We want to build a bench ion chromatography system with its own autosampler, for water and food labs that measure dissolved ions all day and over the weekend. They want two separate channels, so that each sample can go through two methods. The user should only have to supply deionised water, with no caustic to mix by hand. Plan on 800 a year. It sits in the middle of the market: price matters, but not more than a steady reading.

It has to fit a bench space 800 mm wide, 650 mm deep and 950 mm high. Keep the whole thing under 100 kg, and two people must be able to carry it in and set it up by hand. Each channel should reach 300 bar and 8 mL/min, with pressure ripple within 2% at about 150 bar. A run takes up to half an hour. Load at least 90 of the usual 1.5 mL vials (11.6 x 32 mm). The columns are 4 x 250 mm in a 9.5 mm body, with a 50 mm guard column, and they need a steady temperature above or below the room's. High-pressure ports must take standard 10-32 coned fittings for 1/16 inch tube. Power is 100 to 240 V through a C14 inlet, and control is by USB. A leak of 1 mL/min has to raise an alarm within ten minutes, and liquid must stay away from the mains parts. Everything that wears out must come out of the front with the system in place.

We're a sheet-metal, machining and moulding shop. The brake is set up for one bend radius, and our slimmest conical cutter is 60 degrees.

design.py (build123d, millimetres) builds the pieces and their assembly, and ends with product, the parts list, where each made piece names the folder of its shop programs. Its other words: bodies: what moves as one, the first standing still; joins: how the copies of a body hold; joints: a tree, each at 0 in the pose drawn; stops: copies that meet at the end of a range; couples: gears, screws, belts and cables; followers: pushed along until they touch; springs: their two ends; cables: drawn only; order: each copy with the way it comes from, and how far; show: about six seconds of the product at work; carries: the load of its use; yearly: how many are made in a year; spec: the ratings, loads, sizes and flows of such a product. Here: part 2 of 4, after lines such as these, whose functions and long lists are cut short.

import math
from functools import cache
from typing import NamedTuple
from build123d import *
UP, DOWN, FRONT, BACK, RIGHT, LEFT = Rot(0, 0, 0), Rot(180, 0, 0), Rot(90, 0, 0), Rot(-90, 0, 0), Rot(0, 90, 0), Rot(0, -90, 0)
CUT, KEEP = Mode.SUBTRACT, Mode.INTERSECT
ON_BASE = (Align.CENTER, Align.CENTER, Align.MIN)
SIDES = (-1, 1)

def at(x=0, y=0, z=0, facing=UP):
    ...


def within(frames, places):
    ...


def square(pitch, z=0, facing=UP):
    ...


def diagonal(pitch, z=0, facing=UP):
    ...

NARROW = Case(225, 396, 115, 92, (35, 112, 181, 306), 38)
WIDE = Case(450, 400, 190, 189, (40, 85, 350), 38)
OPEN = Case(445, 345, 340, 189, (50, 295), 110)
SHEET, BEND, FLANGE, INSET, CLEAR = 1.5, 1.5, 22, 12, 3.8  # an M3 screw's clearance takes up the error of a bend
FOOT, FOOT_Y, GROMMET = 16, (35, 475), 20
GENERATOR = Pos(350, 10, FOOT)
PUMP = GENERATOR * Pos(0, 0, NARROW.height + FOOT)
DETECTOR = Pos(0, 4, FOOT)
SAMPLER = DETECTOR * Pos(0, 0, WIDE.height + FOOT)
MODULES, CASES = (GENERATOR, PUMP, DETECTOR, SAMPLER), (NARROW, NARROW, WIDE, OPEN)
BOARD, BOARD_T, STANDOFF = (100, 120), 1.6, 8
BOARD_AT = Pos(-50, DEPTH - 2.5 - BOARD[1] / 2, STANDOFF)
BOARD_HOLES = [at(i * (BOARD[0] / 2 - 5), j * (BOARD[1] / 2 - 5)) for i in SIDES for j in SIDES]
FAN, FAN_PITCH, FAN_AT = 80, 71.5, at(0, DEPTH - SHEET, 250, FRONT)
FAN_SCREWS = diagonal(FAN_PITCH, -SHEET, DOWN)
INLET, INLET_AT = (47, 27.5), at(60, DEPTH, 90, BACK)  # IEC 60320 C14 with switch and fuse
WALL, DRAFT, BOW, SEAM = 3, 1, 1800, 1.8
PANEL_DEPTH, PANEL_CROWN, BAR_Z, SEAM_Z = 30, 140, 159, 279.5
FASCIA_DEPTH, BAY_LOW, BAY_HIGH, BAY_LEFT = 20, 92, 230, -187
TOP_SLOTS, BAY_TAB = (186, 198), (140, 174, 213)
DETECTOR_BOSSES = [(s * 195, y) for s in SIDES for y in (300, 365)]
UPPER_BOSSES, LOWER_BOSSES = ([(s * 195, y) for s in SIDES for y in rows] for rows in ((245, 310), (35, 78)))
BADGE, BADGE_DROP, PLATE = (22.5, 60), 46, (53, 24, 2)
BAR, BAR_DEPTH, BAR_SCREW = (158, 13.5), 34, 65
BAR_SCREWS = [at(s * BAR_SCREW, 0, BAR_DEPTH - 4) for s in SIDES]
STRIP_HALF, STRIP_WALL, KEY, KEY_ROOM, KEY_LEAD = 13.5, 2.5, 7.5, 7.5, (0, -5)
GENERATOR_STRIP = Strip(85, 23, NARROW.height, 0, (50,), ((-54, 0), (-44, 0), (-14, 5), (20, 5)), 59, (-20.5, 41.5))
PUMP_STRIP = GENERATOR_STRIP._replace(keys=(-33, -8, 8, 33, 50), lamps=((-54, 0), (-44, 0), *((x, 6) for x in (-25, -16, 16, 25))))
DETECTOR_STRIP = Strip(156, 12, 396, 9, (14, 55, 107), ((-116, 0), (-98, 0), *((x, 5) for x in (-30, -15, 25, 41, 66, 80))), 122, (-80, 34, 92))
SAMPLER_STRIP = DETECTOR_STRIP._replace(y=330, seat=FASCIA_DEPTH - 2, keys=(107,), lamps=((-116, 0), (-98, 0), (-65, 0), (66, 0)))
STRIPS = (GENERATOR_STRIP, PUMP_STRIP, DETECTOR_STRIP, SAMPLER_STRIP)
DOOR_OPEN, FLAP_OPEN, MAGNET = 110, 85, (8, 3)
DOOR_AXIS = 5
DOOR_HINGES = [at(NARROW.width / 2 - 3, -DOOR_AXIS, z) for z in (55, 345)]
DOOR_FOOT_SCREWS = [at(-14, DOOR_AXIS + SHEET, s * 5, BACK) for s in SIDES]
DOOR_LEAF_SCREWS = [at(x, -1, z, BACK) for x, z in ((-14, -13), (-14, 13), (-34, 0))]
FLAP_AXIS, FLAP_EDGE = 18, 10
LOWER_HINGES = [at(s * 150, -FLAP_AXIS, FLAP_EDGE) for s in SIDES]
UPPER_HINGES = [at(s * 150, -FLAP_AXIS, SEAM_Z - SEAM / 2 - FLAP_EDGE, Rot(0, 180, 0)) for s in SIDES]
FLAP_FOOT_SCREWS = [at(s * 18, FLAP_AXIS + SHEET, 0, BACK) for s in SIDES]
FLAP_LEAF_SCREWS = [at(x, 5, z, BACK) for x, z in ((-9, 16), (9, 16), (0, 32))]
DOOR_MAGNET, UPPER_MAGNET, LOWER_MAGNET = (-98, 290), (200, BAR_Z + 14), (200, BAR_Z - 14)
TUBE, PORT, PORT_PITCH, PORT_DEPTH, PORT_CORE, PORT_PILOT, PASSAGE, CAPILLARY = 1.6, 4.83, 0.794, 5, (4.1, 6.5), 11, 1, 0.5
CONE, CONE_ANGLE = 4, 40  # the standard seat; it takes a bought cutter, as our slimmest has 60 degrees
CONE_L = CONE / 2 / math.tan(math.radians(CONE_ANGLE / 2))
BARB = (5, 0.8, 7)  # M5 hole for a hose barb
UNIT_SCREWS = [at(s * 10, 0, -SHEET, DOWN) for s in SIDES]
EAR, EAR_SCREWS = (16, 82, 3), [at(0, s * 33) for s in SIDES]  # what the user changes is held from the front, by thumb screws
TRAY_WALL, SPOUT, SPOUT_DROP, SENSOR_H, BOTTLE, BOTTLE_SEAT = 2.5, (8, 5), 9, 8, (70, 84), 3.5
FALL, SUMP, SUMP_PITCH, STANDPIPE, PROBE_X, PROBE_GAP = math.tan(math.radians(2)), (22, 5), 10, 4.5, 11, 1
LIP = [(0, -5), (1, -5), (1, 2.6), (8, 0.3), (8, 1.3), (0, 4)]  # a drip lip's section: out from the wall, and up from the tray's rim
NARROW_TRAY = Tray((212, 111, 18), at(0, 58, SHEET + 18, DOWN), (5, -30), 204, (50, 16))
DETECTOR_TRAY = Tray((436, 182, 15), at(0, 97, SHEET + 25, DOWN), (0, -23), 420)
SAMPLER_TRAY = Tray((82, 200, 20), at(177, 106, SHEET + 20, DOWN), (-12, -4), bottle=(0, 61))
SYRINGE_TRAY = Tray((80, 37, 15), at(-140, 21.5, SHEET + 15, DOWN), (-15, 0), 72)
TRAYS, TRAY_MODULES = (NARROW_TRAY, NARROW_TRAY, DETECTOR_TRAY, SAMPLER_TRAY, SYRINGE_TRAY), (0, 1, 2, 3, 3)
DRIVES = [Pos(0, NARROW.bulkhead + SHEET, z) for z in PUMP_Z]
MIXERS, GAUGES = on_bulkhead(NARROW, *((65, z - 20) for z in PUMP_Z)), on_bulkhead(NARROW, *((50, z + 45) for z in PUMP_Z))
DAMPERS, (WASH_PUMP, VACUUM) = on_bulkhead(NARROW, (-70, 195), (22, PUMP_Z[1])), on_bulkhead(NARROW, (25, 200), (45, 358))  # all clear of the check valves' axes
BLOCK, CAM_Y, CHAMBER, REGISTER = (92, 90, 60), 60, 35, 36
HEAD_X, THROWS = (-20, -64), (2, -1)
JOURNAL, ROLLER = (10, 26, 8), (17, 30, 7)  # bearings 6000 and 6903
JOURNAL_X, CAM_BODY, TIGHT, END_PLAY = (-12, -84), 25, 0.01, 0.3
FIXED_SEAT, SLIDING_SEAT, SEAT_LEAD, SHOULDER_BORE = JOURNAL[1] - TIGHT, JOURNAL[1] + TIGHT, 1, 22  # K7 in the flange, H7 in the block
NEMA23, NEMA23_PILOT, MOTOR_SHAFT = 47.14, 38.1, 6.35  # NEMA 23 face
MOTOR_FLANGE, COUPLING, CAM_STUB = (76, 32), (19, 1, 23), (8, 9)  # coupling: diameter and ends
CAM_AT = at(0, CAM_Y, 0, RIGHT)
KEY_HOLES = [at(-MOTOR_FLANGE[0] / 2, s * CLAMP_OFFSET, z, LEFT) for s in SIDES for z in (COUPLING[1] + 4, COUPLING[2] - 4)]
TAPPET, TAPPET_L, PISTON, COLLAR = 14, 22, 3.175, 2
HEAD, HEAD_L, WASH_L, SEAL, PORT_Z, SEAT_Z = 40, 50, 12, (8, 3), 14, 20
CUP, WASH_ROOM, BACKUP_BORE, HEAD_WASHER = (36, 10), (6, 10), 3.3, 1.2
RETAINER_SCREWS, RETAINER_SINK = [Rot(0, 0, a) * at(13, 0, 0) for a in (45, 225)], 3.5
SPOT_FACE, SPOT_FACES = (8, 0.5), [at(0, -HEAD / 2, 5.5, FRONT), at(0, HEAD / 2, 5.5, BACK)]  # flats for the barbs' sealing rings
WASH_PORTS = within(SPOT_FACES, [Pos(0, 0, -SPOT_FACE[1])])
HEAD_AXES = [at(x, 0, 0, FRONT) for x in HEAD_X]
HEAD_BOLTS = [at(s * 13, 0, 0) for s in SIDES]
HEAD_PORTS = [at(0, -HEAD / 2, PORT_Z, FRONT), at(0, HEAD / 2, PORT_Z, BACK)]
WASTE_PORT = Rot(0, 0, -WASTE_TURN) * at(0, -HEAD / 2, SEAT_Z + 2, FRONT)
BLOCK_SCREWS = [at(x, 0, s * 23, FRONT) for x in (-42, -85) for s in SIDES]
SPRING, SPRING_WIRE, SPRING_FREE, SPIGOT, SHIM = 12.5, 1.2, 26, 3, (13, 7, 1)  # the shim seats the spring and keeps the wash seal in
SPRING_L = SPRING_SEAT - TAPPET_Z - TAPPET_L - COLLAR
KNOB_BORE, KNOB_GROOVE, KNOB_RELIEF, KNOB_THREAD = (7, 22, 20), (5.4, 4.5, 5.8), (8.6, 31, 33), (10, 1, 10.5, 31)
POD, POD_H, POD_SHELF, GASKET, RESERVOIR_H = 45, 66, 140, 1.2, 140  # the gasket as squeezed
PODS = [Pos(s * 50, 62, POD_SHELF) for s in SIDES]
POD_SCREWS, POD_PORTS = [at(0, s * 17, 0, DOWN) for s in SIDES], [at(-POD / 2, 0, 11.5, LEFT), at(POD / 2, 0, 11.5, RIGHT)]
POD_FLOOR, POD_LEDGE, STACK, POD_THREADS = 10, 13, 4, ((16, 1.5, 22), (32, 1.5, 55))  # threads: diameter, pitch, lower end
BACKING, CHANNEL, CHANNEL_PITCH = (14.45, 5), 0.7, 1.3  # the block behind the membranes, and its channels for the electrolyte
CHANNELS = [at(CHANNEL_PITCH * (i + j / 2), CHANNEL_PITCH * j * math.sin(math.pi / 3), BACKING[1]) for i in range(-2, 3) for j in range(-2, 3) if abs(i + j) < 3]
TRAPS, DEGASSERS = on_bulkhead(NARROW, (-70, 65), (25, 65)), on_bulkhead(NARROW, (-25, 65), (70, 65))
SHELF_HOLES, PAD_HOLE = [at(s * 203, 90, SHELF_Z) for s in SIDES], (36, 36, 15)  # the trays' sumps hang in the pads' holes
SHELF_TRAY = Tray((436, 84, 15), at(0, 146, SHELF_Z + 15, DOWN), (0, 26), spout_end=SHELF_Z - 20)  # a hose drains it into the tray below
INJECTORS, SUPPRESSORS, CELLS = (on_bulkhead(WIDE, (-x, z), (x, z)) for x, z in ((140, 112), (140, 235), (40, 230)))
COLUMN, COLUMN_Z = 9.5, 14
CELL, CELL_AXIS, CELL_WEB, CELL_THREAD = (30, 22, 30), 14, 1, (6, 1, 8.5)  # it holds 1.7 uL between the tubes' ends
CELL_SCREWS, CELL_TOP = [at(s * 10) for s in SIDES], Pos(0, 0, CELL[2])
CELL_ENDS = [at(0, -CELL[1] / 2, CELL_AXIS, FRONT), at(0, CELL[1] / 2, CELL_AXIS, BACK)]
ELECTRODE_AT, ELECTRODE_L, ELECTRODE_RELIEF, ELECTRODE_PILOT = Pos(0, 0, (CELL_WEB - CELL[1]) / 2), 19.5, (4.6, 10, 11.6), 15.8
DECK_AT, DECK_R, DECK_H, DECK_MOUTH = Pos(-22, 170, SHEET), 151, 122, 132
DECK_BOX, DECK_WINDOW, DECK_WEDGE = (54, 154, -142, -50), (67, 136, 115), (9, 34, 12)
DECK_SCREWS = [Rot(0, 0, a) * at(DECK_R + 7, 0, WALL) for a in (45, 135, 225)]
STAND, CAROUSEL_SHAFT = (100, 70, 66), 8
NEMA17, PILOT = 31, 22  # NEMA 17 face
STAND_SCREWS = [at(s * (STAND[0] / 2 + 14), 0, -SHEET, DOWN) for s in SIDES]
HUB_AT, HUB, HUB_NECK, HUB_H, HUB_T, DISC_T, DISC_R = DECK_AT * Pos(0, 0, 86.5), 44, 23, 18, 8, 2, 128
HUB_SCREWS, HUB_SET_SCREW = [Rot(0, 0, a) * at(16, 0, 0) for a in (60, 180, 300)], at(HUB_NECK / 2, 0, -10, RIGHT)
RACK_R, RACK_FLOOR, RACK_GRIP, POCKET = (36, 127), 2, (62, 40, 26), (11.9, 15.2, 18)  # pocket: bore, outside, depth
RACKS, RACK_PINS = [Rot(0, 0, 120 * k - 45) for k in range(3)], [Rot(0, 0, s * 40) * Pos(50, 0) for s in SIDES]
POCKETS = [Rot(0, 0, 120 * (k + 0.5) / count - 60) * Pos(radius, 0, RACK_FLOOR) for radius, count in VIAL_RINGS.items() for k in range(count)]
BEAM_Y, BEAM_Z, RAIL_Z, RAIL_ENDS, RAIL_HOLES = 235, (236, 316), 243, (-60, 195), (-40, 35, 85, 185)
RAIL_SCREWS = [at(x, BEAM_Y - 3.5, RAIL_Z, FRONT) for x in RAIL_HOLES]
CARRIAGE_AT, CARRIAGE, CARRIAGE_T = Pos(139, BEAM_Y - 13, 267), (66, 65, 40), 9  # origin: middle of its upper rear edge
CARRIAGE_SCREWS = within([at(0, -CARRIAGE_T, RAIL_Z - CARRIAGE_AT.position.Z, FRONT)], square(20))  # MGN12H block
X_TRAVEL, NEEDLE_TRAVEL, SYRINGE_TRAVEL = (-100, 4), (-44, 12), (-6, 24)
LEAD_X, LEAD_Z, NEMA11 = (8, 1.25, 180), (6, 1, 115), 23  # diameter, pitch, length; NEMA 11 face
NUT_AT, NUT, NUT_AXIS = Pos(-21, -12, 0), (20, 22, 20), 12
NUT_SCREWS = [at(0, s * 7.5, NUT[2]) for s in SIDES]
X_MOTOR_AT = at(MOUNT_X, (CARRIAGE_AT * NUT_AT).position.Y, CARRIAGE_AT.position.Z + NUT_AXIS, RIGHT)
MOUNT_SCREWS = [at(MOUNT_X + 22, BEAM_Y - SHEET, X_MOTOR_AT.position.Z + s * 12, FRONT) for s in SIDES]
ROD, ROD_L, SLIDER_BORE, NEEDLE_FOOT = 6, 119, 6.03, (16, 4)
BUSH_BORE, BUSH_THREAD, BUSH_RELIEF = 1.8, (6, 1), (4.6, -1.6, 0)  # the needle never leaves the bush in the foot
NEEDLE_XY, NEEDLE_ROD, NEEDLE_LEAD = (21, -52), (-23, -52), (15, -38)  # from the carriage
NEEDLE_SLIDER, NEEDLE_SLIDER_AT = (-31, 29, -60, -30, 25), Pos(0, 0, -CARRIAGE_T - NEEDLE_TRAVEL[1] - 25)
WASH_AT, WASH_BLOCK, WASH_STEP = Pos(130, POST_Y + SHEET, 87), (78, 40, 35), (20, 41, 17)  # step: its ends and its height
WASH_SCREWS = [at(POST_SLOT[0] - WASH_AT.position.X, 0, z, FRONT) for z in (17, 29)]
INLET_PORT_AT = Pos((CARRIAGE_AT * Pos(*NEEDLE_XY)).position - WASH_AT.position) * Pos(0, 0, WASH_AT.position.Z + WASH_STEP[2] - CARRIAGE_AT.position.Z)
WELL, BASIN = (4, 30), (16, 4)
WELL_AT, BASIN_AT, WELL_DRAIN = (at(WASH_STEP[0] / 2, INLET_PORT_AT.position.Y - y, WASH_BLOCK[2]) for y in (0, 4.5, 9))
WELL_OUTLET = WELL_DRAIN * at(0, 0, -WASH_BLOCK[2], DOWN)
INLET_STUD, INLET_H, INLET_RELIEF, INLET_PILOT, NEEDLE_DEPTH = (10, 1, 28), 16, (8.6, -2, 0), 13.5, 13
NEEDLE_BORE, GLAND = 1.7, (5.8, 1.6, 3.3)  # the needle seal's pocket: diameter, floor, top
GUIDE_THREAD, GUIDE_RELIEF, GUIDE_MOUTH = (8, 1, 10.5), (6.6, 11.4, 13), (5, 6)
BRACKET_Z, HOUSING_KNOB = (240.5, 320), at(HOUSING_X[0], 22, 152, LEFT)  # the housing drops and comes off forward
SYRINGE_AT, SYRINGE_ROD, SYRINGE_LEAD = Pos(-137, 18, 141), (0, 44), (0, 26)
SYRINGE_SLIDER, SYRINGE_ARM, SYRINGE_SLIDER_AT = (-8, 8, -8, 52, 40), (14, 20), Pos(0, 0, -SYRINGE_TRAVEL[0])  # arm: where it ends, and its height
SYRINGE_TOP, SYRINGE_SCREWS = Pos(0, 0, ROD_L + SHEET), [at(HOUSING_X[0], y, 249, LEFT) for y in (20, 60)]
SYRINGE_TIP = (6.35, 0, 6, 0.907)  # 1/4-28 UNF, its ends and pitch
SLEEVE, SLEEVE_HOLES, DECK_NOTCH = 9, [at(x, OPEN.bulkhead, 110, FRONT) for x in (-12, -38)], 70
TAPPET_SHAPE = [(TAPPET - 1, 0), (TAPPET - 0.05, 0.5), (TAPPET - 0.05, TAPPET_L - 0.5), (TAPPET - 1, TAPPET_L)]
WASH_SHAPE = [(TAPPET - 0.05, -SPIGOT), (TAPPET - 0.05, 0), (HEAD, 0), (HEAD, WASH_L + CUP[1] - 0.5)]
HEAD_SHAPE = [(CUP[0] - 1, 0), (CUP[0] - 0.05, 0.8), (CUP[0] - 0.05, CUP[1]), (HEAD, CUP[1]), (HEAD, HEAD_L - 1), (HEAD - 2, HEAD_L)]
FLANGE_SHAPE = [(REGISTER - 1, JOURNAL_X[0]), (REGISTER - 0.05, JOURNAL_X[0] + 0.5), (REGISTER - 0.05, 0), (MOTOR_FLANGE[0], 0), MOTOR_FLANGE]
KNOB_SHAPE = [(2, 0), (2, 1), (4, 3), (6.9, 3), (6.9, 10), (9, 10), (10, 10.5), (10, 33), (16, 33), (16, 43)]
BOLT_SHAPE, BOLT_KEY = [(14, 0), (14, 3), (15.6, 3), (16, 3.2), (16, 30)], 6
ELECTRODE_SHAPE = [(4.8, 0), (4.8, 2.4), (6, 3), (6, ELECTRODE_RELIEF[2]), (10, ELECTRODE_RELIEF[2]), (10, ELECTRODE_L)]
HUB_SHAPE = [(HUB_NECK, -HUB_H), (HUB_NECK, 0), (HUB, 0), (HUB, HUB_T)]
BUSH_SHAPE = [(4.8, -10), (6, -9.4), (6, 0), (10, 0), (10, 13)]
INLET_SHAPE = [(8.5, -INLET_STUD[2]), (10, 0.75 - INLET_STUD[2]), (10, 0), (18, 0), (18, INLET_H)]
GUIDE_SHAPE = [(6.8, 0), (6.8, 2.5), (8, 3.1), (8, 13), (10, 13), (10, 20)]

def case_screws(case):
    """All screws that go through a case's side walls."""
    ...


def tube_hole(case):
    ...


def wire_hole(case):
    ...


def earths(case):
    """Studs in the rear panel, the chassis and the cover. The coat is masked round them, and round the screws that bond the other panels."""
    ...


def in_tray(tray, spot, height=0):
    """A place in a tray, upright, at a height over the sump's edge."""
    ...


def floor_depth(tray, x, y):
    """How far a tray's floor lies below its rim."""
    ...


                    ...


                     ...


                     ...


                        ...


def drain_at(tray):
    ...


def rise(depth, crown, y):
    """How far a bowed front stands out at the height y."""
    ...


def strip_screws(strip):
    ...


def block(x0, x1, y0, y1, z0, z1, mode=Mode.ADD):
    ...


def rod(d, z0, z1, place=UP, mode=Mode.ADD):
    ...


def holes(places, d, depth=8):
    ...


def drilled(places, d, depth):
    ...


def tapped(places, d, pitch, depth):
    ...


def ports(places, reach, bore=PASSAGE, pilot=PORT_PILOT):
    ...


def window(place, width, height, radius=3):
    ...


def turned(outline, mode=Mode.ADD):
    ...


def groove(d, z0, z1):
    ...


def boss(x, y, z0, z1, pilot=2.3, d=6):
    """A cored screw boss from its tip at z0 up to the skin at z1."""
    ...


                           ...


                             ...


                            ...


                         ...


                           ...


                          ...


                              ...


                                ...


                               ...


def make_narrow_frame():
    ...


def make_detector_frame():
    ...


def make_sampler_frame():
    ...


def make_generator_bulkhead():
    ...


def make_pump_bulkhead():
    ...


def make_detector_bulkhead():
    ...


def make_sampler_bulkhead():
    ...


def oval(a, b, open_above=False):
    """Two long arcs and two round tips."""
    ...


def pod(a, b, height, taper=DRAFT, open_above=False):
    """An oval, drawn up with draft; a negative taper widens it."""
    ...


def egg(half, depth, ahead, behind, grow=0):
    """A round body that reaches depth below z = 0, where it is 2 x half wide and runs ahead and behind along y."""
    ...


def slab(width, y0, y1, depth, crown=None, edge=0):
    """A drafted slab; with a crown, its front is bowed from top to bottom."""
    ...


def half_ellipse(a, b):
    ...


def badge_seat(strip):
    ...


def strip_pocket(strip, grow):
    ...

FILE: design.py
def fascia(form, width, y0, y1, depth, crown, bosses, strip=None):
    with BuildPart() as room:
        add(slab(width - 2 * WALL, y0 + WALL, y1 - WALL, depth - WALL, crown))
        if strip:
            strip_pocket(strip, WALL)
    with BuildPart() as part:
        add(form)
        add(room.part, mode=CUT)
        for x, y in bosses:
            boss(x, y, 0, rise(depth - WALL, crown, y) if crown else depth - WALL)
        if strip:
            holes(within([Pos(0, strip.y, strip.seat)], strip_screws(strip)), 3.4)
            window(Pos(0, strip.y + KEY_LEAD[1], strip.seat), 30, 8)
    return part.part


@cache
def detector_fascia_form():
    with BuildPart() as part:
        add(slab(WIDE.width, SEAM_Z + SEAM / 2, WIDE.height, PANEL_DEPTH, PANEL_CROWN, 1.5))
        strip_pocket(DETECTOR_STRIP, 0)
        badge_seat(DETECTOR_STRIP)
    return part.part

@cache
def upper_fascia_form():
    with BuildPart() as part:
        add(slab(OPEN.width, BAY_HIGH, OPEN.height, FASCIA_DEPTH, edge=1.5))
        strip_pocket(SAMPLER_STRIP, 0)
        badge_seat(SAMPLER_STRIP)
        with Locations(*[(s * x, OPEN.height, FASCIA_DEPTH) for s in SIDES for x in TOP_SLOTS]):
            Box(2, 28, 3.6, mode=CUT)
    return part.part


@cache
def lower_fascia_form():
    with BuildPart() as part:
        add(slab(OPEN.width, 0, BAY_LOW, FASCIA_DEPTH, edge=1.5))
        block(-OPEN.width, OPEN.width, 5, 6.5, FASCIA_DEPTH - 0.8, FASCIA_DEPTH, CUT)
    return part.part


def make_detector_fascia(): return fascia(detector_fascia_form(), WIDE.width, SEAM_Z + SEAM / 2, WIDE.height, PANEL_DEPTH, PANEL_CROWN, DETECTOR_BOSSES, DETECTOR_STRIP)
def make_upper_fascia(): return fascia(upper_fascia_form(), OPEN.width, BAY_HIGH, OPEN.height, FASCIA_DEPTH, None, UPPER_BOSSES, SAMPLER_STRIP)
def make_lower_fascia(): return fascia(lower_fascia_form(), OPEN.width, 0, BAY_LOW, FASCIA_DEPTH, None, LOWER_BOSSES)


def oval_form(a, b, depth):
    with BuildPart() as part:
        add(pod(a, b, depth))
        fillet(part.faces().sort_by(Axis.Z)[-1].edges(), 2)
    return part.part


def strip_form(strip): return oval_form(strip.half, STRIP_HALF, strip.depth)


def status_strip(strip):
    skin = strip.depth - STRIP_WALL
    with BuildPart() as part:
        add(strip_form(strip))
        add(pod(strip.half - STRIP_WALL, STRIP_HALF - STRIP_WALL, skin), mode=CUT)
        for screw in strip_screws(strip):
            boss(screw.position.X, 0, 0, skin)
        for x in strip.posts:
            boss(x, 0, strip.depth - KEY_ROOM, skin, 1.7, 4.6)
        holes([at(x, 0, strip.depth) for x in strip.keys], KEY + 1, STRIP_WALL)
        holes([at(x, y, strip.depth) for x, y in strip.lamps], 1.6, STRIP_WALL)
    return part.part


def key_board(strip):
    with BuildPart() as part:
        with BuildSketch():
            add(oval(strip.half - 3.5, STRIP_HALF - 3.5))
            Rectangle(2 * strip.board, 2 * STRIP_HALF, mode=KEEP)
        extrude(amount=BOARD_T)
        holes([at(x, 0, BOARD_T) for x in strip.posts], 2.4)
    return part.part


def make_generator_strip(): return status_strip(GENERATOR_STRIP)
def make_pump_strip(): return status_strip(PUMP_STRIP)
def make_detector_strip(): return status_strip(DETECTOR_STRIP)
def make_sampler_strip(): return status_strip(SAMPLER_STRIP)
def make_generator_key_board(): return key_board(GENERATOR_STRIP)
def make_pump_key_board(): return key_board(PUMP_STRIP)
def make_detector_key_board(): return key_board(DETECTOR_STRIP)
def make_sampler_key_board(): return key_board(SAMPLER_STRIP)


def make_control_board():
    with BuildPart() as part:
        Box(*BOARD, BOARD_T, align=ON_BASE)
        holes(within(BOARD_HOLES, [DOWN]), 3.2)
    return part.part


@cache
def door_bar_form():
    with BuildPart() as part:
        add(oval_form(*BAR, BAR_DEPTH))
        with Locations(*BAR_SCREWS):
            Cone(5.5, 5.8, 4, align=ON_BASE, mode=CUT)
    return part.part


def make_door_bar():
    with BuildPart() as room:
        add(pod(BAR[0] - STRIP_WALL, BAR[1] - STRIP_WALL, BAR_DEPTH - STRIP_WALL))
        for screw in BAR_SCREWS:
            with Locations(screw * Pos(0, 0, -STRIP_WALL)):
                Cone(7.2, 7.5, 5, align=ON_BASE, mode=CUT)
    with BuildPart() as part:
        add(door_bar_form())
        add(room.part, mode=CUT)
        for screw in BAR_SCREWS:
            boss(screw.position.X, 0, 0, screw.position.Z - STRIP_WALL, 5, 9)
        holes(BAR_SCREWS, 4.5, STRIP_WALL)
    return part.part


PLATE_AT = Pos(0, 14, 2)


def make_shield():
    with BuildPart() as part:
        with BuildSketch(), Locations((0, BADGE[1] / 2)):
            add(half_ellipse(*BADGE))
        extrude(amount=5)
        add(Pos(0, BADGE[1] / 2 - 8, 1) * Rot(0, 180, 0) * egg(BADGE[0] + 3, 2.8, BADGE[1], BADGE[1]), mode=KEEP)
        with Locations(PLATE_AT):
            Box(PLATE[0], PLATE[1] + 0.3, 3, align=ON_BASE, mode=CUT)
    return part.part

def tub(inset):
    x0, x1, y0, y1 = DECK_BOX
    with BuildPart() as part:
        Cone(DECK_R - inset, DECK_R - inset - (DECK_H - inset) / 30, DECK_H - inset, align=ON_BASE, rotation=(0, 0, 90))
        with BuildSketch(), Locations(((x0 + x1) / 2, (y0 + y1) / 2)):
            Rectangle(x1 - x0 - 2 * inset, y1 - y0 - 2 * inset)
        extrude(amount=DECK_H - inset, taper=2)
    return part.part


@cache
def deck_form():
    x0, x1, height = DECK_WEDGE
    with BuildPart() as part:
        add(tub(0))
        for z, left, right, thick in ((DECK_H, x0, x1, WALL), (DECK_H + height, x0 + 10, x1 - 1, WALL - 0.6)):
            with BuildSketch(Plane.XY.offset(z)), Locations(((left + right) / 2, -DECK_MOUTH - 3.5)):
                Rectangle(right - left, thick)
        loft()
        for screw in DECK_SCREWS:
            with BuildSketch(Plane(screw * Pos(-3, 0, -WALL))):
                SlotCenterToCenter(8, 14)
            extrude(amount=WALL)
    return part.part

def make_deck():
    x0, x1, top = DECK_WINDOW
    with BuildPart() as part:
        add(deck_form())
        add(tub(WALL), mode=CUT)
        rod(2 * DECK_MOUTH, DECK_H - WALL, DECK_H, mode=CUT)
        with BuildSketch(Plane.XZ.offset(-DECK_BOX[2] - 9)):
            Polygon((x0 - 3, 0), (x1 + 3, 0), (x1, top), (x0, top), align=None)
        extrude(amount=10, mode=CUT)
        with BuildSketch(Plane.XZ), Locations((DECK_NOTCH, 0)):
            Trapezoid(14, 12, 85, align=(Align.CENTER, Align.MIN))
        extrude(amount=-DECK_R, mode=CUT)
        holes(DECK_SCREWS, CLEAR)
    return part.part


def basin(tray, inset):
    """A tray's walls, falling floor and sump: their outside, or, one wall further in, their inside."""
    width, depth, height = tray.size
    low, sump = height - inset, SUMP[0] / 2 + TRAY_WALL - inset
    with BuildPart() as part:
        add(slab(width - 2 * inset, inset - depth / 2, depth / 2 - inset, low))
        with Locations(tray.sump):
            Cone(SUMP[0] / 2 + low / FALL, SUMP[0] / 2, low, align=ON_BASE, mode=KEEP)
        fillet(part.faces().filter_by(GeomType.CONE)[0].outer_wire().edges(), TRAY_WALL + 1 - inset)
        with Locations((*tray.sump, low - 1)):
            Cone(sump + 0.1, sump - 0.1, SUMP[1] + 1, align=ON_BASE)
    return part.part


def studs(tray, middle, across, along, tip):
    """Four studs that grow from a tray's falling floor, up or down, to one level."""
    for x, y in ((middle[0] + i * across / 2, middle[1] + j * along / 2) for i in SIDES for j in SIDES):
        root = floor_depth(tray, x, y) + 1
        with Locations(at(x, y, root, UP if tip > root else DOWN)):
            Cone(2.2, 2, abs(tip - root), align=ON_BASE)


def tray_form(tray):
    width, depth, height = tray.size
    spout = tray.rim.position.Z - tray.spout_end - height - SUMP[1]
    with BuildPart() as part:
        add(basin(tray, 0))
        with Locations((*spout_xy(tray), height + SUMP[1])):
            Cone(SPOUT[0] / 2 + spout / 100, SPOUT[0] / 2, spout, align=ON_BASE)
        studs(tray, (0, 0), 0.8 * width, 0.6 * depth, height)  # its feet
    return part.part


def drip_tray(tray):
    floor, length = tray.size[2] - TRAY_WALL, tray.rim.position.Z - tray.spout_end
    with BuildPart() as part:
        add(tray_form(tray))
        add(basin(tray, TRAY_WALL), mode=CUT)
        if tray is not SHELF_TRAY:
            with Locations((*spout_xy(tray), floor + SUMP[1] - STANDPIPE)):
                Cone(SPOUT[0] / 2, SPOUT[0] / 2 + 0.1, STANDPIPE, align=ON_BASE)
            boss(*sensor_xy(tray), floor - SENSOR_H, floor)
        with Locations(spout_xy(tray)):
            Cone(SPOUT[1] / 2 + length / 100, SPOUT[1] / 2, length, align=ON_BASE, mode=CUT)
        if tray.bottle:  # it stands level on four studs, and two posts keep it against the front wall
            studs(tray, tray.bottle, BOTTLE[0] / 2, BOTTLE[0] / 2, floor - BOTTLE_SEAT)
            for angle in (210, 330):
                x, y, _ = (Pos(*tray.bottle) * Rot(0, 0, angle) * Pos(BOTTLE[0] / 2 + 5, 0)).position
                boss(x, y, floor - 14, floor_depth(tray, x, y), 4.4, 8)
    return part.part


def drip_lip(tray):
    """Stuck to a wall, it leads what runs down there over the tray's rim."""
    with BuildPart() as part:
        with BuildSketch(Plane.YZ):
            Polygon(*LIP, align=None)
        extrude(amount=tray.lip / 2, both=True)
    return part.part


def make_narrow_tray(): return drip_tray(NARROW_TRAY)
def make_detector_tray(): return drip_tray(DETECTOR_TRAY)
def make_shelf_tray(): return drip_tray(SHELF_TRAY)
def make_sampler_tray(): return drip_tray(SAMPLER_TRAY)
def make_syringe_tray(): return drip_tray(SYRINGE_TRAY)
def make_narrow_lip(): return drip_lip(NARROW_TRAY)
def make_detector_lip(): return drip_lip(DETECTOR_TRAY)
def make_syringe_lip(): return drip_lip(SYRINGE_TRAY)


def make_carousel_rack():
    """A third of the carousel. It lifts off two pins by its fin, with its vials."""
    (bore, outside, depth), (x, length, height) = POCKET, RACK_GRIP
    with BuildPart() as part:
        with BuildSketch():
            Circle(RACK_R[1])
            Circle(RACK_R[0], mode=CUT)
            with Locations((2 * RACK_R[1] + 0.6, 0)):
                RegularPolygon(2 * RACK_R[1], 6, mode=KEEP)
        extrude(amount=RACK_FLOOR)
        with Locations(*POCKETS):
            Cone(outside / 2, outside / 2 - depth / 100, depth, align=ON_BASE)
            Cone(bore / 2, bore / 2 + depth / 100, depth, align=ON_BASE, mode=CUT)
        add(Pos(x, 0, RACK_FLOOR) * slab(2.4, -length / 2, length / 2, height))
        holes(within(RACK_PINS, [DOWN]), 4.6, RACK_FLOOR)
    return part.part


# ---- Pump
def make_drive_block():
    with BuildPart() as part:
        block(-BLOCK[0], 0, 0, BLOCK[1], -BLOCK[2] / 2, BLOCK[2] / 2)
        mouth = -JOURNAL_X[1] - JOURNAL[2]
        for d, depth in ((REGISTER, 1 - JOURNAL_X[0]), (CHAMBER, mouth), (SLIDING_SEAT, END_PLAY - JOURNAL_X[1]), (SHOULDER_BORE, BLOCK[0])):
            holes([CAM_AT], d, depth)
        with Locations(CAM_AT * at(0, 0, -mouth, DOWN)):
            Cone(SLIDING_SEAT / 2 + SEAT_LEAD, SLIDING_SEAT / 2, SEAT_LEAD, align=ON_BASE, mode=CUT)
        holes(HEAD_AXES, TAPPET, CAM_Y)
        tapped(within([CAM_AT], square(NEMA23)) + BLOCK_SCREWS, 4, 0.7, 12)
        tapped(within(HEAD_AXES, HEAD_BOLTS), 5, 0.8, 19)
        tapped(within(HEAD_AXES, RETAINER_SCREWS), 3, 0.5, 9)
    return part.part


def make_motor_flange():
    with BuildPart() as part:
        turned(FLANGE_SHAPE)
        rod(FIXED_SEAT, JOURNAL_X[0], JOURNAL_X[0] + JOURNAL[2], mode=CUT)
        rod(SHOULDER_BORE, JOURNAL_X[0], MOTOR_FLANGE[1], mode=CUT)
        holes(KEY_HOLES, 5, MOTOR_FLANGE[0] / 2)
        holes([at(0, 0, MOTOR_FLANGE[1])], NEMA23_PILOT + 0.05, 2)
        holes(square(NEMA23, MOTOR_FLANGE[1]), 4.5, MOTOR_FLANGE[1])
    return part.part


def cam_end(k):
    """From the body outward at one end: where the collar, eccentric, shoulder and journal begin, and where the journal ends."""
    way = -SIDES[k]
    roller, journal = HEAD_X[k] - way * ROLLER[2] / 2, JOURNAL_X[k] + k * JOURNAL[2]
    return roller - way, roller, journal - way, journal, journal + way * JOURNAL[2]


CAM_STEPS = (20, ROLLER[0] + TIGHT, 12, JOURNAL[0] + TIGHT / 2)  # the journals are k5


def make_camshaft():
    with BuildPart() as part:
        rod(CAM_BODY, cam_end(1)[0], cam_end(0)[0])
        for k, throw in enumerate(THROWS):
            for d, centre, z0, z1 in zip(CAM_STEPS, (throw, throw, 0, 0), cam_end(k), cam_end(k)[1:]):
                rod(d, *sorted((z0, z1)), Pos(centre, 0))
        rod(CAM_STUB[0], cam_end(0)[-1], CAM_STUB[1])
    return part.part


def make_tappet():
    with BuildPart() as part:
        turned(TAPPET_SHAPE)
    return part.part


def make_return_spring():
    with BuildPart() as part:
        rod(SPRING, 0, SPRING_L)
        rod(SPRING - 2 * SPRING_WIRE, 0, SPRING_L, mode=CUT)
    return part.part


def make_wash_housing():
    """It retains the spring, backs the piston seal, and rinses the piston between that and a second seal."""
    rear = [at(0, 0, -SPIGOT, DOWN)]
    with BuildPart() as part:
        turned(WASH_SHAPE)
        rod(CUP[0], WASH_L, WASH_L + CUP[1], mode=CUT)
        holes(rear, *SEAL)
        drilled(rear, *WASH_ROOM)
        rod(BACKUP_BORE, 0, WASH_L, mode=CUT)
        holes(within(HEAD_BOLTS, [DOWN]), 5.5, WASH_L)
        holes(within(RETAINER_SCREWS, [DOWN]), 3.4, WASH_L)
        holes(within(RETAINER_SCREWS, [Pos(0, 0, WASH_L)]), 6, RETAINER_SINK)
        holes(SPOT_FACES, *SPOT_FACE)
        tapped(WASH_PORTS, *BARB)
        holes(WASH_PORTS, 2, HEAD / 2)
    return part.part


def make_primary_head():
    with BuildPart() as part:
        turned(HEAD_SHAPE)
        holes([DOWN], *SEAL)
        drilled([DOWN], 3.5, PORT_Z + 1)
        holes(within(HEAD_BOLTS, [DOWN]), 5.5, HEAD_L)
        ports(HEAD_PORTS, HEAD / 2)
    return part.part


def make_secondary_head():
    with BuildPart() as part:
        add(make_primary_head())
        rod(PASSAGE, PORT_Z, SEAT_Z, mode=CUT)
        rod(KNOB_BORE[0], SEAT_Z, HEAD_L, mode=CUT)
        holes([at(0, 0, HEAD_L)], KNOB_THREAD[0] - KNOB_THREAD[1], KNOB_BORE[1])
        holes([at(0, 0, HEAD_L)], KNOB_THREAD[0], KNOB_BORE[2])
        ports([WASTE_PORT], HEAD / 2 - 2)
    return part.part


def make_priming_knob():
    with BuildPart() as part:
        turned(KNOB_SHAPE)
        groove(*KNOB_GROOVE)
        groove(*KNOB_RELIEF)
    return part.part


# ---- Generator and detector
POD_BORE = [(8, POD_FLOOR), (8, POD_LEDGE), (14.5, POD_LEDGE), (14.5, 52), (30.5, 52), (30.5, POD_H)]


def make_pod():
    with BuildPart() as part:
        rod(POD, 0, POD_H)
        turned(POD_BORE, CUT)
        for d, _, z in POD_THREADS:
            rod(d, z, POD_H, mode=CUT)
        tapped(POD_SCREWS, 4, 0.7, 10)
        ports(POD_PORTS, POD / 2)
        ports([DOWN], POD_FLOOR)  # a ferrule seals the cathode's lead
    return part.part


def make_compression_block():
    with BuildPart() as part:
        rod(BACKING[0], 0, BACKING[1])
        holes(CHANNELS, CHANNEL, BACKING[1])
    return part.part


def make_compression_bolt():
    with BuildPart() as part:
        turned(BOLT_SHAPE)
        with BuildSketch():
            RegularPolygon(BOLT_KEY / 2, 6, major_radius=False)  # takes a key and passes the electrolyte
        extrude(amount=BOLT_SHAPE[-1][1], mode=CUT)
    return part.part


def make_cell_body():
    with BuildPart() as part:
        Box(*CELL, align=ON_BASE)
        holes(CELL_ENDS, CELL_THREAD[0], CELL_THREAD[2])
        holes(CELL_ENDS, CELL_THREAD[0] - CELL_THREAD[1], -ELECTRODE_AT.position.Z)
        holes(CELL_ENDS, CAPILLARY, CELL[1] / 2)
        holes(within([CELL_TOP], CELL_SCREWS), 3.4, CELL[2])
        tapped([CELL_TOP], 3, 0.5, 7)
    return part.part


def make_electrode():
    with BuildPart() as part:
        turned(ELECTRODE_SHAPE)
        groove(*ELECTRODE_RELIEF)
        ports([at(0, 0, ELECTRODE_L)], ELECTRODE_L, CAPILLARY, ELECTRODE_PILOT)
    return part.part


# ---- Sampler
def make_hub():
    with BuildPart() as part:
        turned(HUB_SHAPE)
        drilled([at(0, 0, -HUB_H, DOWN)], CAROUSEL_SHAFT + 0.02, 18)
        holes(within(HUB_SCREWS, [DOWN]), 3, HUB_T)
        holes([HUB_SET_SCREW], 4, HUB_NECK / 2)
    return part.part


def make_carriage():
    x = CARRIAGE[0] / 2
    with BuildPart() as part:
        block(-x, x, -CARRIAGE[1], 0, -CARRIAGE_T, 0)
        block(-x, x, -CARRIAGE_T, 0, -CARRIAGE[2], 0)
        holes(CARRIAGE_SCREWS + [Pos(*NEEDLE_ROD)], 3.4, CARRIAGE_T)
        holes([Pos(*NEEDLE_LEAD)], PILOT + 0.5, CARRIAGE_T)
        holes(within([Pos(*NEEDLE_LEAD)], diagonal(NEMA11)), 2.9, CARRIAGE_T)
        tapped(within([NUT_AT * Pos(0, 0, -NUT[2])], NUT_SCREWS), 3, 0.5, CARRIAGE_T + 1.5)
    return part.part


def make_lead_nut():
    with BuildPart() as part:
        Box(*NUT, align=ON_BASE)
        holes([at(NUT[0] / 2, 0, NUT_AXIS, RIGHT)], LEAD_X[0], NUT[0])
        holes(NUT_SCREWS, 3.4, NUT[2])
    return part.part


def make_guide_rod():
    with BuildPart() as part:
        rod(ROD, 0, ROD_L)
        tapped([DOWN, at(0, 0, ROD_L)], 3, 0.5, 8)
    return part.part


def slider(size, guide, lead, tool, thread):
    height = size[4]
    with BuildPart() as part:
        block(*size[:4], 0, height)
        for spot, d in ((guide, SLIDER_BORE), (lead, LEAD_Z[0]), (tool, thread)):
            holes([at(*spot, height)], d, height)
    return part.part


SCREW_ROOM = Pos(*NEEDLE_LEAD, NEEDLE_SLIDER[4]) * diagonal(NEMA11)[0]


def make_needle_slider():
    with BuildPart() as part:
        add(slider(NEEDLE_SLIDER, NEEDLE_ROD, NEEDLE_LEAD, NEEDLE_XY, 6))
        holes([SCREW_ROOM], 6, NEEDLE_SLIDER[4])
    return part.part


def make_syringe_slider():
    x0, x1, y0, _, height = SYRINGE_SLIDER
    with BuildPart() as part:
        add(slider(SYRINGE_SLIDER, SYRINGE_ROD, SYRINGE_LEAD, (0, 0), 3))
        block(x0, x1, y0, *SYRINGE_ARM, height, CUT)
        holes([at(*SYRINGE_LEAD, height)], LEAD_Z[0] + 1, height - SYRINGE_ARM[1])
    return part.part


def make_foot_bush():
    with BuildPart() as part:
        turned(BUSH_SHAPE)
        groove(*BUSH_RELIEF)
        rod(BUSH_BORE, BUSH_SHAPE[0][1], BUSH_SHAPE[-1][1], mode=CUT)
    return part.part


def make_port_block():
    with BuildPart() as part:
        Box(*WASH_BLOCK, align=Align.MIN)
        block(*WASH_STEP[:2], 0, WASH_BLOCK[1], WASH_STEP[2], WASH_BLOCK[2], CUT)
        holes([INLET_PORT_AT], INLET_STUD[0] + 1, WASH_STEP[2])  # room to set the port under the needle
        holes([BASIN_AT], *BASIN)
        drilled([WELL_AT], *WELL)
        holes([WELL_DRAIN], BARB[0] - BARB[1], WASH_BLOCK[2])
        holes([WELL_OUTLET], BARB[0], BARB[2])
        tapped(WASH_SCREWS, 3, 0.5, 8)
    return part.part

def make_injection_port():
    with BuildPart() as part:
        turned(INLET_SHAPE)
        groove(*INLET_RELIEF)
        holes([at(0, 0, INLET_H)], GUIDE_THREAD[0], GUIDE_THREAD[2])
        rod(GUIDE_THREAD[0] - GUIDE_THREAD[1], GLAND[2], INLET_H, mode=CUT)
        rod(*GLAND, mode=CUT)
        drilled([at(0, 0, GLAND[1])], NEEDLE_BORE, NEEDLE_DEPTH)
        ports([at(0, 0, -INLET_STUD[2], DOWN)], INLET_STUD[2], CAPILLARY, INLET_PILOT)
    return part.part

def make_needle_guide():
    with BuildPart() as part:
        turned(GUIDE_SHAPE)
        groove(*GUIDE_RELIEF)
        drilled([at(0, 0, GUIDE_SHAPE[-1][1])], *GUIDE_MOUTH)
        rod(NEEDLE_BORE, 0, GUIDE_SHAPE[-1][1], mode=CUT)
    return part.part


# ---- Bought parts, without their insides, ports and terminals
def revolved(outline, bore=0):
    with BuildPart() as part:
        turned(outline)
        if bore:
            rod(bore, outline[0][1], outline[-1][1], mode=CUT)
    return part.part


def ring(d, bore, z0, z1): return revolved([(d, z0), (d, z1)], bore)


@cache
def screw(d, length, socket=False):
    """ISO 7045 pan head or tapping screw, or an ISO 4762 cap screw."""
    head, high = ({2.5: 4.5, 3: 5.5, 4: 7, 5: 8.5}[d], d) if socket else {2.2: (4.2, 1.8), 2.9: (5.5, 2.4), 3: (5.6, 2.4), 4: (8, 3.1), 4.8: (9.1, 4)}[d]
    with BuildPart() as part:
        turned([(d, -length), (d, 0), (head, 0), (head, high * (0.9 if socket else 0.45)), (head * (0.9 if socket else 0.6), high)])
        with BuildSketch(Plane.XY.offset(high)):
            if socket:
                RegularPolygon(0.4 * d, 6, major_radius=False)
            else:
                Rectangle(0.9 * d, 0.2 * d)
                Rectangle(0.2 * d, 0.9 * d)
        extrude(amount=-high / 2, mode=CUT)
    return part.part


def nut(d, flats, height):
    with BuildPart() as part:
        with BuildSketch():
            RegularPolygon(flats / 2, 6, major_radius=False)
            Circle(d / 2, mode=CUT)
        extrude(amount=height)
    return part.part


def clinch_nut(d, shank, body): return revolved([(shank, -0.9), (shank, 0), (body, 0), (body, d / 2)], d)


def unit(size, screws=UNIT_SCREWS, d=3, nose=None, back=None):
    """A housed unit on z = 0 with two tapped holes in its back; nose: a round part in front; back: a part behind the panel."""
    with BuildPart() as part:
        Box(*size, align=ON_BASE)
        fillet(part.edges().filter_by(Axis.Z), 2)
        if nose:
            rod(nose[0], 0, size[2] + nose[1])
        if back:
            Box(*back)
        for place in screws:
            holes([place * Pos(0, 0, -SHEET)], d, 8)
    return part.part


def eared_unit(size, nose=None):
    with BuildPart() as part:
        add(unit(size, (), nose=nose))
        Box(*EAR, align=ON_BASE)
        holes(within(EAR_SCREWS, [DOWN]), 3.4)
    return part.part


def coupling():
    d, z0, z1 = COUPLING
    with BuildPart() as part:
        rod(d, z0, z1)
        rod(CAM_STUB[0], z0, CAM_STUB[1] + 0.5, mode=CUT)
        holes([at(0, 0, z1)], MOTOR_SHAFT, 8.5)
    return part.part


def drain_elbow():
    with BuildPart() as part:
        rod(12, -6, 5)
        rod(7, 0, 16, at(0, 0, -2, BACK))
        rod(SPOUT[0] - 0.5, 0, SPOUT_DROP, mode=CUT)
        rod(SPOUT[1], -4.6, 0, mode=CUT)
        rod(4.5, 0, 16, at(0, 0, -2, BACK), CUT)
    return part.part


def leak_sensor():
    with BuildPart() as part:
        block(-5, 17, -6, 6, 0, 3)
        rod(8, PROBE_GAP - SUMP[1] - SENSOR_H, 6, Pos(PROBE_X, 0))
        holes([DOWN], 3.2)
    return part.part


def fan():
    with BuildPart() as part:
        add(unit((FAN, FAN, 25), FAN_SCREWS, 4.3))
        holes(square(FAN_PITCH, 25), 4.3, 25)
        rod(FAN - 4, 0, 25, mode=CUT)
        rod(32, 0, 24)
        with PolarLocations(27, 7), Locations((0, 0, 12)):
            Box(24, 18, 1.2, rotation=(50, 0, 0))
    return part.part


def mains_inlet():
    with BuildPart() as part:
        Box(INLET[0] + 4, INLET[1] + 4, 2, align=ON_BASE)
        block(-INLET[0] / 2 + 0.2, INLET[0] / 2 - 0.2, -INLET[1] / 2 + 0.2, INLET[1] / 2 - 0.2, -24, 0)
        block(-8, 8, -INLET[1] / 2 - 0.5, INLET[1] / 2 + 0.5, -SHEET - 2, -SHEET)
        block(-21, -1, -12, 12, -15, 2, CUT)
        block(9, 20, -9, 9, 2, 5)
    return part.part


def key():
    with BuildPart() as part:
        Box(6, 6, 3.5, align=ON_BASE)
        turned([(3.5, 3.5), (3.5, 4.5), (KEY, 4.5), (KEY, KEY_ROOM + 0.5), (KEY - 2, KEY_ROOM + 1.2)])
    return part.part


def door_hinge(moving):
    """A friction hinge about z; a tail on the middle knuckle stops on the fixed leaf."""
    with BuildPart() as part:
        if moving:
            block(-40, 0, -3, -1, -20, 20)
            rod(6.2, -20, 20, mode=CUT)
            block(-5, 0, -3, -1, -9.8, 9.8)
            rod(6, -9.8, 9.8)
            with Locations(Rot(0, 0, -DOOR_OPEN) * Pos(-1, 2.6)):
                Box(2, 3.2, 19.6)
            rod(3, -10, 10, mode=CUT)
            holes(DOOR_LEAF_SCREWS, 3.2, 2)
        else:
            block(-22, -2, 2.4, DOOR_AXIS, -20, 20)
            rod(3, -20, 20)
            for z in (-15, 15):
                rod(6, z - 5, z + 5)
                block(-2.5, 0, 0, DOOR_AXIS, z - 5, z + 5)
            holes(DOOR_FOOT_SCREWS, 3)
            holes(within(DOOR_LEAF_SCREWS[:2], [DOWN]), 6.2)
    return part.part


def flap_hinge(moving):
    """A concealed friction hinge about x; a bar between the cheeks stops on the arm."""
    with BuildPart() as part:
        if moving:
            block(-14, 14, 3, 5, 6, 37)
            for s in SIDES:
                block(s * 8.2, s * 12, -3, 5, -6, 12)
            with Locations(Rot(-FLAP_OPEN, 0, 0) * Pos(0, 4.2, -3.25)):
                Box(24, 2.4, 1.5)
            rod(3, -12, 12, RIGHT, CUT)
            holes(FLAP_LEAF_SCREWS, 3.2, 2)
        else:
            block(-23, 23, FLAP_AXIS - 4, FLAP_AXIS, -6, 6)
            block(-8, 8, 0, FLAP_AXIS, -2.5, 2.5)
            rod(5, -8, 8, RIGHT)
            rod(3, -12, 12, RIGHT)
            holes(FLAP_FOOT_SCREWS, 3)
    return part.part


def stepper(side, length, pitch, screw_d, shaft, pilot=PILOT):
    """A motor below its face at z = 0."""
    with BuildPart() as part:
        block(-side / 2, side / 2, -side / 2, side / 2, -length, 0)
        chamfer(part.edges().filter_by(Axis.Z), 1.5)
        rod(pilot, 0, 1.5)
        rod(shaft + 0.1, -10, 1.5, mode=CUT)
        holes(square(pitch), screw_d, 5)
        if pitch == NEMA23:
            holes(square(pitch + 3, -5), 13, length)
    return part.part


def motor_shaft(d, length, flat=0):
    with BuildPart() as part:
        rod(d, -10, length)
        if flat:
            block(d / 2 - flat, d, -d, d, length - 15, length, CUT)
    return part.part


def rail():
    """MGN12 rail with an end stop."""
    with BuildPart() as part:
        block(*RAIL_ENDS, BEAM_Y - 8, BEAM_Y, RAIL_Z - 6, RAIL_Z + 6)
        holes(RAIL_SCREWS, 3.5)
        holes(within(RAIL_SCREWS, [DOWN]), 6)
        with Locations((CARRIAGE_AT.position.X + 22.5 + X_TRAVEL[1], BEAM_Y - 8, RAIL_Z)):
            Box(5, 8, 8, align=(Align.MIN, Align.CENTER, Align.CENTER))
    return part.part


def rail_block():
    z = RAIL_Z - CARRIAGE_AT.position.Z
    with BuildPart() as part:
        block(-22.5, 22.5, 0, 10, z - 13.5, z + 13.5)
        block(-22.5, 22.5, 4.98, 10, z - 6.02, z + 6.02, CUT)
        holes(CARRIAGE_SCREWS, 3, CARRIAGE_T + 3.5)
    return part.part


def syringe_valve():
    with BuildPart() as part:
        add(unit((30, 20, 36)))
        rod(SYRINGE_TIP[0], 0, SYRINGE_TIP[2], mode=CUT)
    return part.part


def vessel(outline, inside):
    with BuildPart() as part:
        turned(outline)
        turned(inside, CUT)
    return part.part


def reservoir():
    return vessel([(32, -12), (32, 0), (40, 0), (90, 20), (90, 125), (24, 132), (24, RESERVOIR_H)], [(26, -12), (26, 1), (87, 22), (87, 123), (2, 130), (2, RESERVOIR_H)])


def contact_clip():
    with BuildPart() as part:
        rod(11, -3, 3)
        block(5, 9, -0.25, 0.25, -1.5, 1.5)
        rod(9.95, -3, 3, mode=CUT)
        block(-6, 0, -4.5, 4.5, -3, 3, CUT)
    return part.part


def column(length):
    with BuildPart() as part:
        rod(COLUMN, -length / 2, length / 2)
        for s in SIDES:
            rod(14, *sorted((s * (length / 2 - 8), s * (length / 2 + 12))))
    return at(0, 0, COLUMN_Z, RIGHT) * part.part


def clip():
    with BuildPart() as part:
        block(-5, 5, -5, 5, 0, COLUMN_Z - 3)
        rod(COLUMN + 3, -5, 5, at(0, 0, COLUMN_Z, RIGHT))
        rod(COLUMN, -5, 5, at(0, 0, COLUMN_Z, RIGHT), CUT)
        block(-5, 5, -4.3, 4.3, COLUMN_Z, 2 * COLUMN_Z, CUT)
        holes([DOWN], 3, 7)
    return part.part


def torus(bore, cord):
    with BuildPart() as part:
        Torus((bore + cord) / 2, cord / 2)
    return part.part


def threaded_end(d, length, bore):
    """A fitting or check valve with a 10-32 end; its ferrule is drawn wedged in the seat."""
    ferrule = [(across, -PORT_CORE[1] - CONE_L * (1 - across / CONE)) for across in (2, 3.8)]
    return revolved([*ferrule, (3.8, 0.5 - PORT_DEPTH), (PORT, 0.5 - PORT_DEPTH), (PORT, 2), (d, 2), (d, length)], bore)


# ---- Where the copies stand
def each_module(places):
    return [module * place for module, case, strip in zip(MODULES, CASES, STRIPS) for place in places(case, strip)]


def feet(case, _): return [Pos(s * case.foot_x, y) for s in SIDES for y in FOOT_Y]


NARROWS = MODULES[:2]
PUMPS = within([PUMP], DRIVES)
CAMS, AXES = within(PUMPS, [CAM_AT]), within(PUMPS, HEAD_AXES)
HEADS = within(AXES, [Pos(0, 0, WASH_L)])
KNOBS = within(HEADS[1::2], [Pos(0, 0, SEAT_Z)])
JOURNALS = within(CAMS, [Pos(0, 0, z) for z in JOURNAL_X])
ROLLERS = within(CAMS, [Pos(throw, 0, x - ROLLER[2] / 2) for throw, x in zip(THROWS, HEAD_X)])
CARTRIDGES = within([GENERATOR], PODS)
ELECTRODES = within(within(within([DETECTOR], CELLS), CELL_ENDS), [ELECTRODE_AT])
UNITS = within([PUMP], MIXERS + GAUGES + DAMPERS + [VACUUM])
EARED, CELL_BODIES = within([GENERATOR], TRAPS + DEGASSERS) + within([DETECTOR], INJECTORS + SUPPRESSORS), within([DETECTOR], CELLS)
SENSORS = [MODULES[k] * sensor_at(tray) for k, tray in zip(TRAY_MODULES, TRAYS)]
DRAINS = [MODULES[k] * drain_at(tray) for k, tray in zip(TRAY_MODULES, TRAYS)]
BOTTLES = [module * in_tray(tray, tray.bottle, BOTTLE_SEAT) for module, tray in ((SAMPLER, SAMPLER_TRAY), (PUMP, NARROW_TRAY))]
NARROW_HINGES, FLAP_HINGES = within(NARROWS, DOOR_HINGES), within([DETECTOR], LOWER_HINGES + UPPER_HINGES)
MAGNETS = [module * FRONT * Pos(*spot, 0.3) for module, spot in zip((*NARROWS, DETECTOR, DETECTOR), (DOOR_MAGNET, DOOR_MAGNET, LOWER_MAGNET, UPPER_MAGNET))]
DECK, CAROUSEL, GANTRY, SYRINGE = (SAMPLER * place for place in (DECK_AT, HUB_AT, CARRIAGE_AT, SYRINGE_AT))
CAROUSEL_MOTOR, X_MOTOR = DECK * Pos(0, 0, STAND[2] - SHEET), SAMPLER * X_MOTOR_AT
LIFT_MOTORS = [GANTRY * at(*NEEDLE_LEAD, 0, DOWN) * Rot(0, 0, 90), SYRINGE * SYRINGE_TOP * at(*SYRINGE_LEAD, 0, DOWN) * Rot(0, 0, 90)]
RODS = [GANTRY * Pos(*NEEDLE_ROD, -CARRIAGE_T - ROD_L), SYRINGE * Pos(*SYRINGE_ROD)]
NEEDLE, INJECTION_PORT = GANTRY * NEEDLE_SLIDER_AT * Pos(*NEEDLE_XY), SAMPLER * WASH_AT * INLET_PORT_AT
CHECK_VALVES = within(HEADS[::2], HEAD_PORTS)
FITTINGS = within(CARTRIDGES, POD_PORTS) + within(HEADS[1::2], HEAD_PORTS + [WASTE_PORT]) + within(ELECTRODES, [Pos(0, 0, ELECTRODE_L)]) + [INJECTION_PORT * at(0, 0, -INLET_STUD[2], DOWN)] + within(CARTRIDGES, [DOWN])
BARBS, FOOT_BUSH = within(AXES, WASH_PORTS) + [SAMPLER * WASH_AT * WELL_OUTLET], RODS[0] * Pos(NEEDLE_XY[0] - NEEDLE_ROD[0], 0)
FRONT_NUTS = within(within(EARED, EAR_SCREWS) + within(CELL_BODIES, CELL_SCREWS) + [SAMPLER * HOUSING_KNOB * Pos(0, 0, -SHEET)] + within([PUMP * WASH_PUMP], EAR_SCREWS), [at(0, 0, -SHEET, DOWN)])
GROMMETS = each_module(lambda case, _: [wire_hole(case), tube_hole(case)]) + within([DETECTOR], SHELF_HOLES) + within([SAMPLER], SLEEVE_HOLES)
EARTHS = each_module(lambda case, _: earths(case))
BRACKET_NUTS = (within(within([DECK], STAND_SCREWS), [at(0, 0, -2 * SHEET, DOWN)])
                + [SAMPLER * at(p.position.X, BEAM_Y + SHEET, p.position.Z, BACK) for p in RAIL_SCREWS + MOUNT_SCREWS])
BAR_AT = DETECTOR * FRONT * Pos(0, BAR_Z)


def copies(piece, places):
    return [place * piece for place in places]


if __name__ == "__main__":
    assembly = Compound(children=[
        *copies(make_narrow_chassis(), NARROWS),  # Narrow chassis
        DETECTOR * make_detector_chassis(),  # Detector chassis
        SAMPLER * make_sampler_chassis(),  # Sampler chassis
        *copies(make_narrow_cover(), NARROWS),  # Narrow cover
        DETECTOR * make_detector_cover(),  # Detector cover
        SAMPLER * make_sampler_cover(),  # Sampler cover
        *copies(make_narrow_frame(), NARROWS),  # Narrow frame
        DETECTOR * make_detector_frame(),  # Detector frame
        SAMPLER * make_sampler_frame(),  # Sampler frame
        *copies(make_narrow_rear_panel(), NARROWS),  # Narrow rear panel
        DETECTOR * make_detector_rear_panel(),  # Detector rear panel
        SAMPLER * make_sampler_rear_panel(),  # Sampler rear panel
        GENERATOR * make_generator_bulkhead(),  # Generator bulkhead
        PUMP * make_pump_bulkhead(),  # Pump bulkhead
        DETECTOR * make_detector_bulkhead(),  # Detector bulkhead
        SAMPLER * make_sampler_bulkhead(),  # Sampler bulkhead
        *copies(screw(3, 5), each_module(lambda case, _: case_screws(case))),  # Case screw
        *copies(revolved([(26.9, -FOOT), (32, 0)]), each_module(feet)[:8]),  # Small foot
        *copies(revolved([(33.6, -FOOT), (40, 0)]), each_module(feet)[8:]),  # Large foot
        *copies(revolved([(GROMMET + 1, -3.5), (GROMMET + 3, -SHEET), (GROMMET, -SHEET), (GROMMET, 0), (GROMMET + 3, 0), (GROMMET + 1, 2)], 15), GROMMETS),  # Grommet
        *copies(make_narrow_tray(), within(NARROWS, [NARROW_TRAY.rim])),  # Narrow tray
        DETECTOR * DETECTOR_TRAY.rim * make_detector_tray(),  # Detector tray
        SAMPLER * SAMPLER_TRAY.rim * make_sampler_tray(),  # Sampler tray

        DETECTOR * SHELF_TRAY.rim * make_shelf_tray(),  # Shelf tray
        SAMPLER * SYRINGE_TRAY.rim * make_syringe_tray(),  # Syringe tray
        *copies(make_narrow_lip(), within(NARROWS, [lip_at(NARROW, NARROW_TRAY)])),  # Narrow lip
        *copies(make_detector_lip(), [DETECTOR * lip_at(WIDE, tray) for tray in (DETECTOR_TRAY, SHELF_TRAY)]),  # Detector lip
        SAMPLER * Pos(SYRINGE_TRAY.rim.position.X, SHEET, SYRINGE_TRAY.rim.position.Z) * make_syringe_lip(),  # Syringe lip
        *copies(drain_elbow(), DRAINS),  # Drain elbow
        *copies(leak_sensor(), SENSORS),  # Leak sensor

        *copies(screw(2.9, 9.5), within(SENSORS, [Pos(0, 0, 3)])),  # Sensor screw
        GENERATOR * BOARD_AT * make_control_board(),  # Generator control board
        PUMP * BOARD_AT * make_control_board(),  # Pump control board
        DETECTOR * BOARD_AT * make_control_board(),  # Detector control board
        SAMPLER * BOARD_AT * make_control_board(),  # Sampler control board
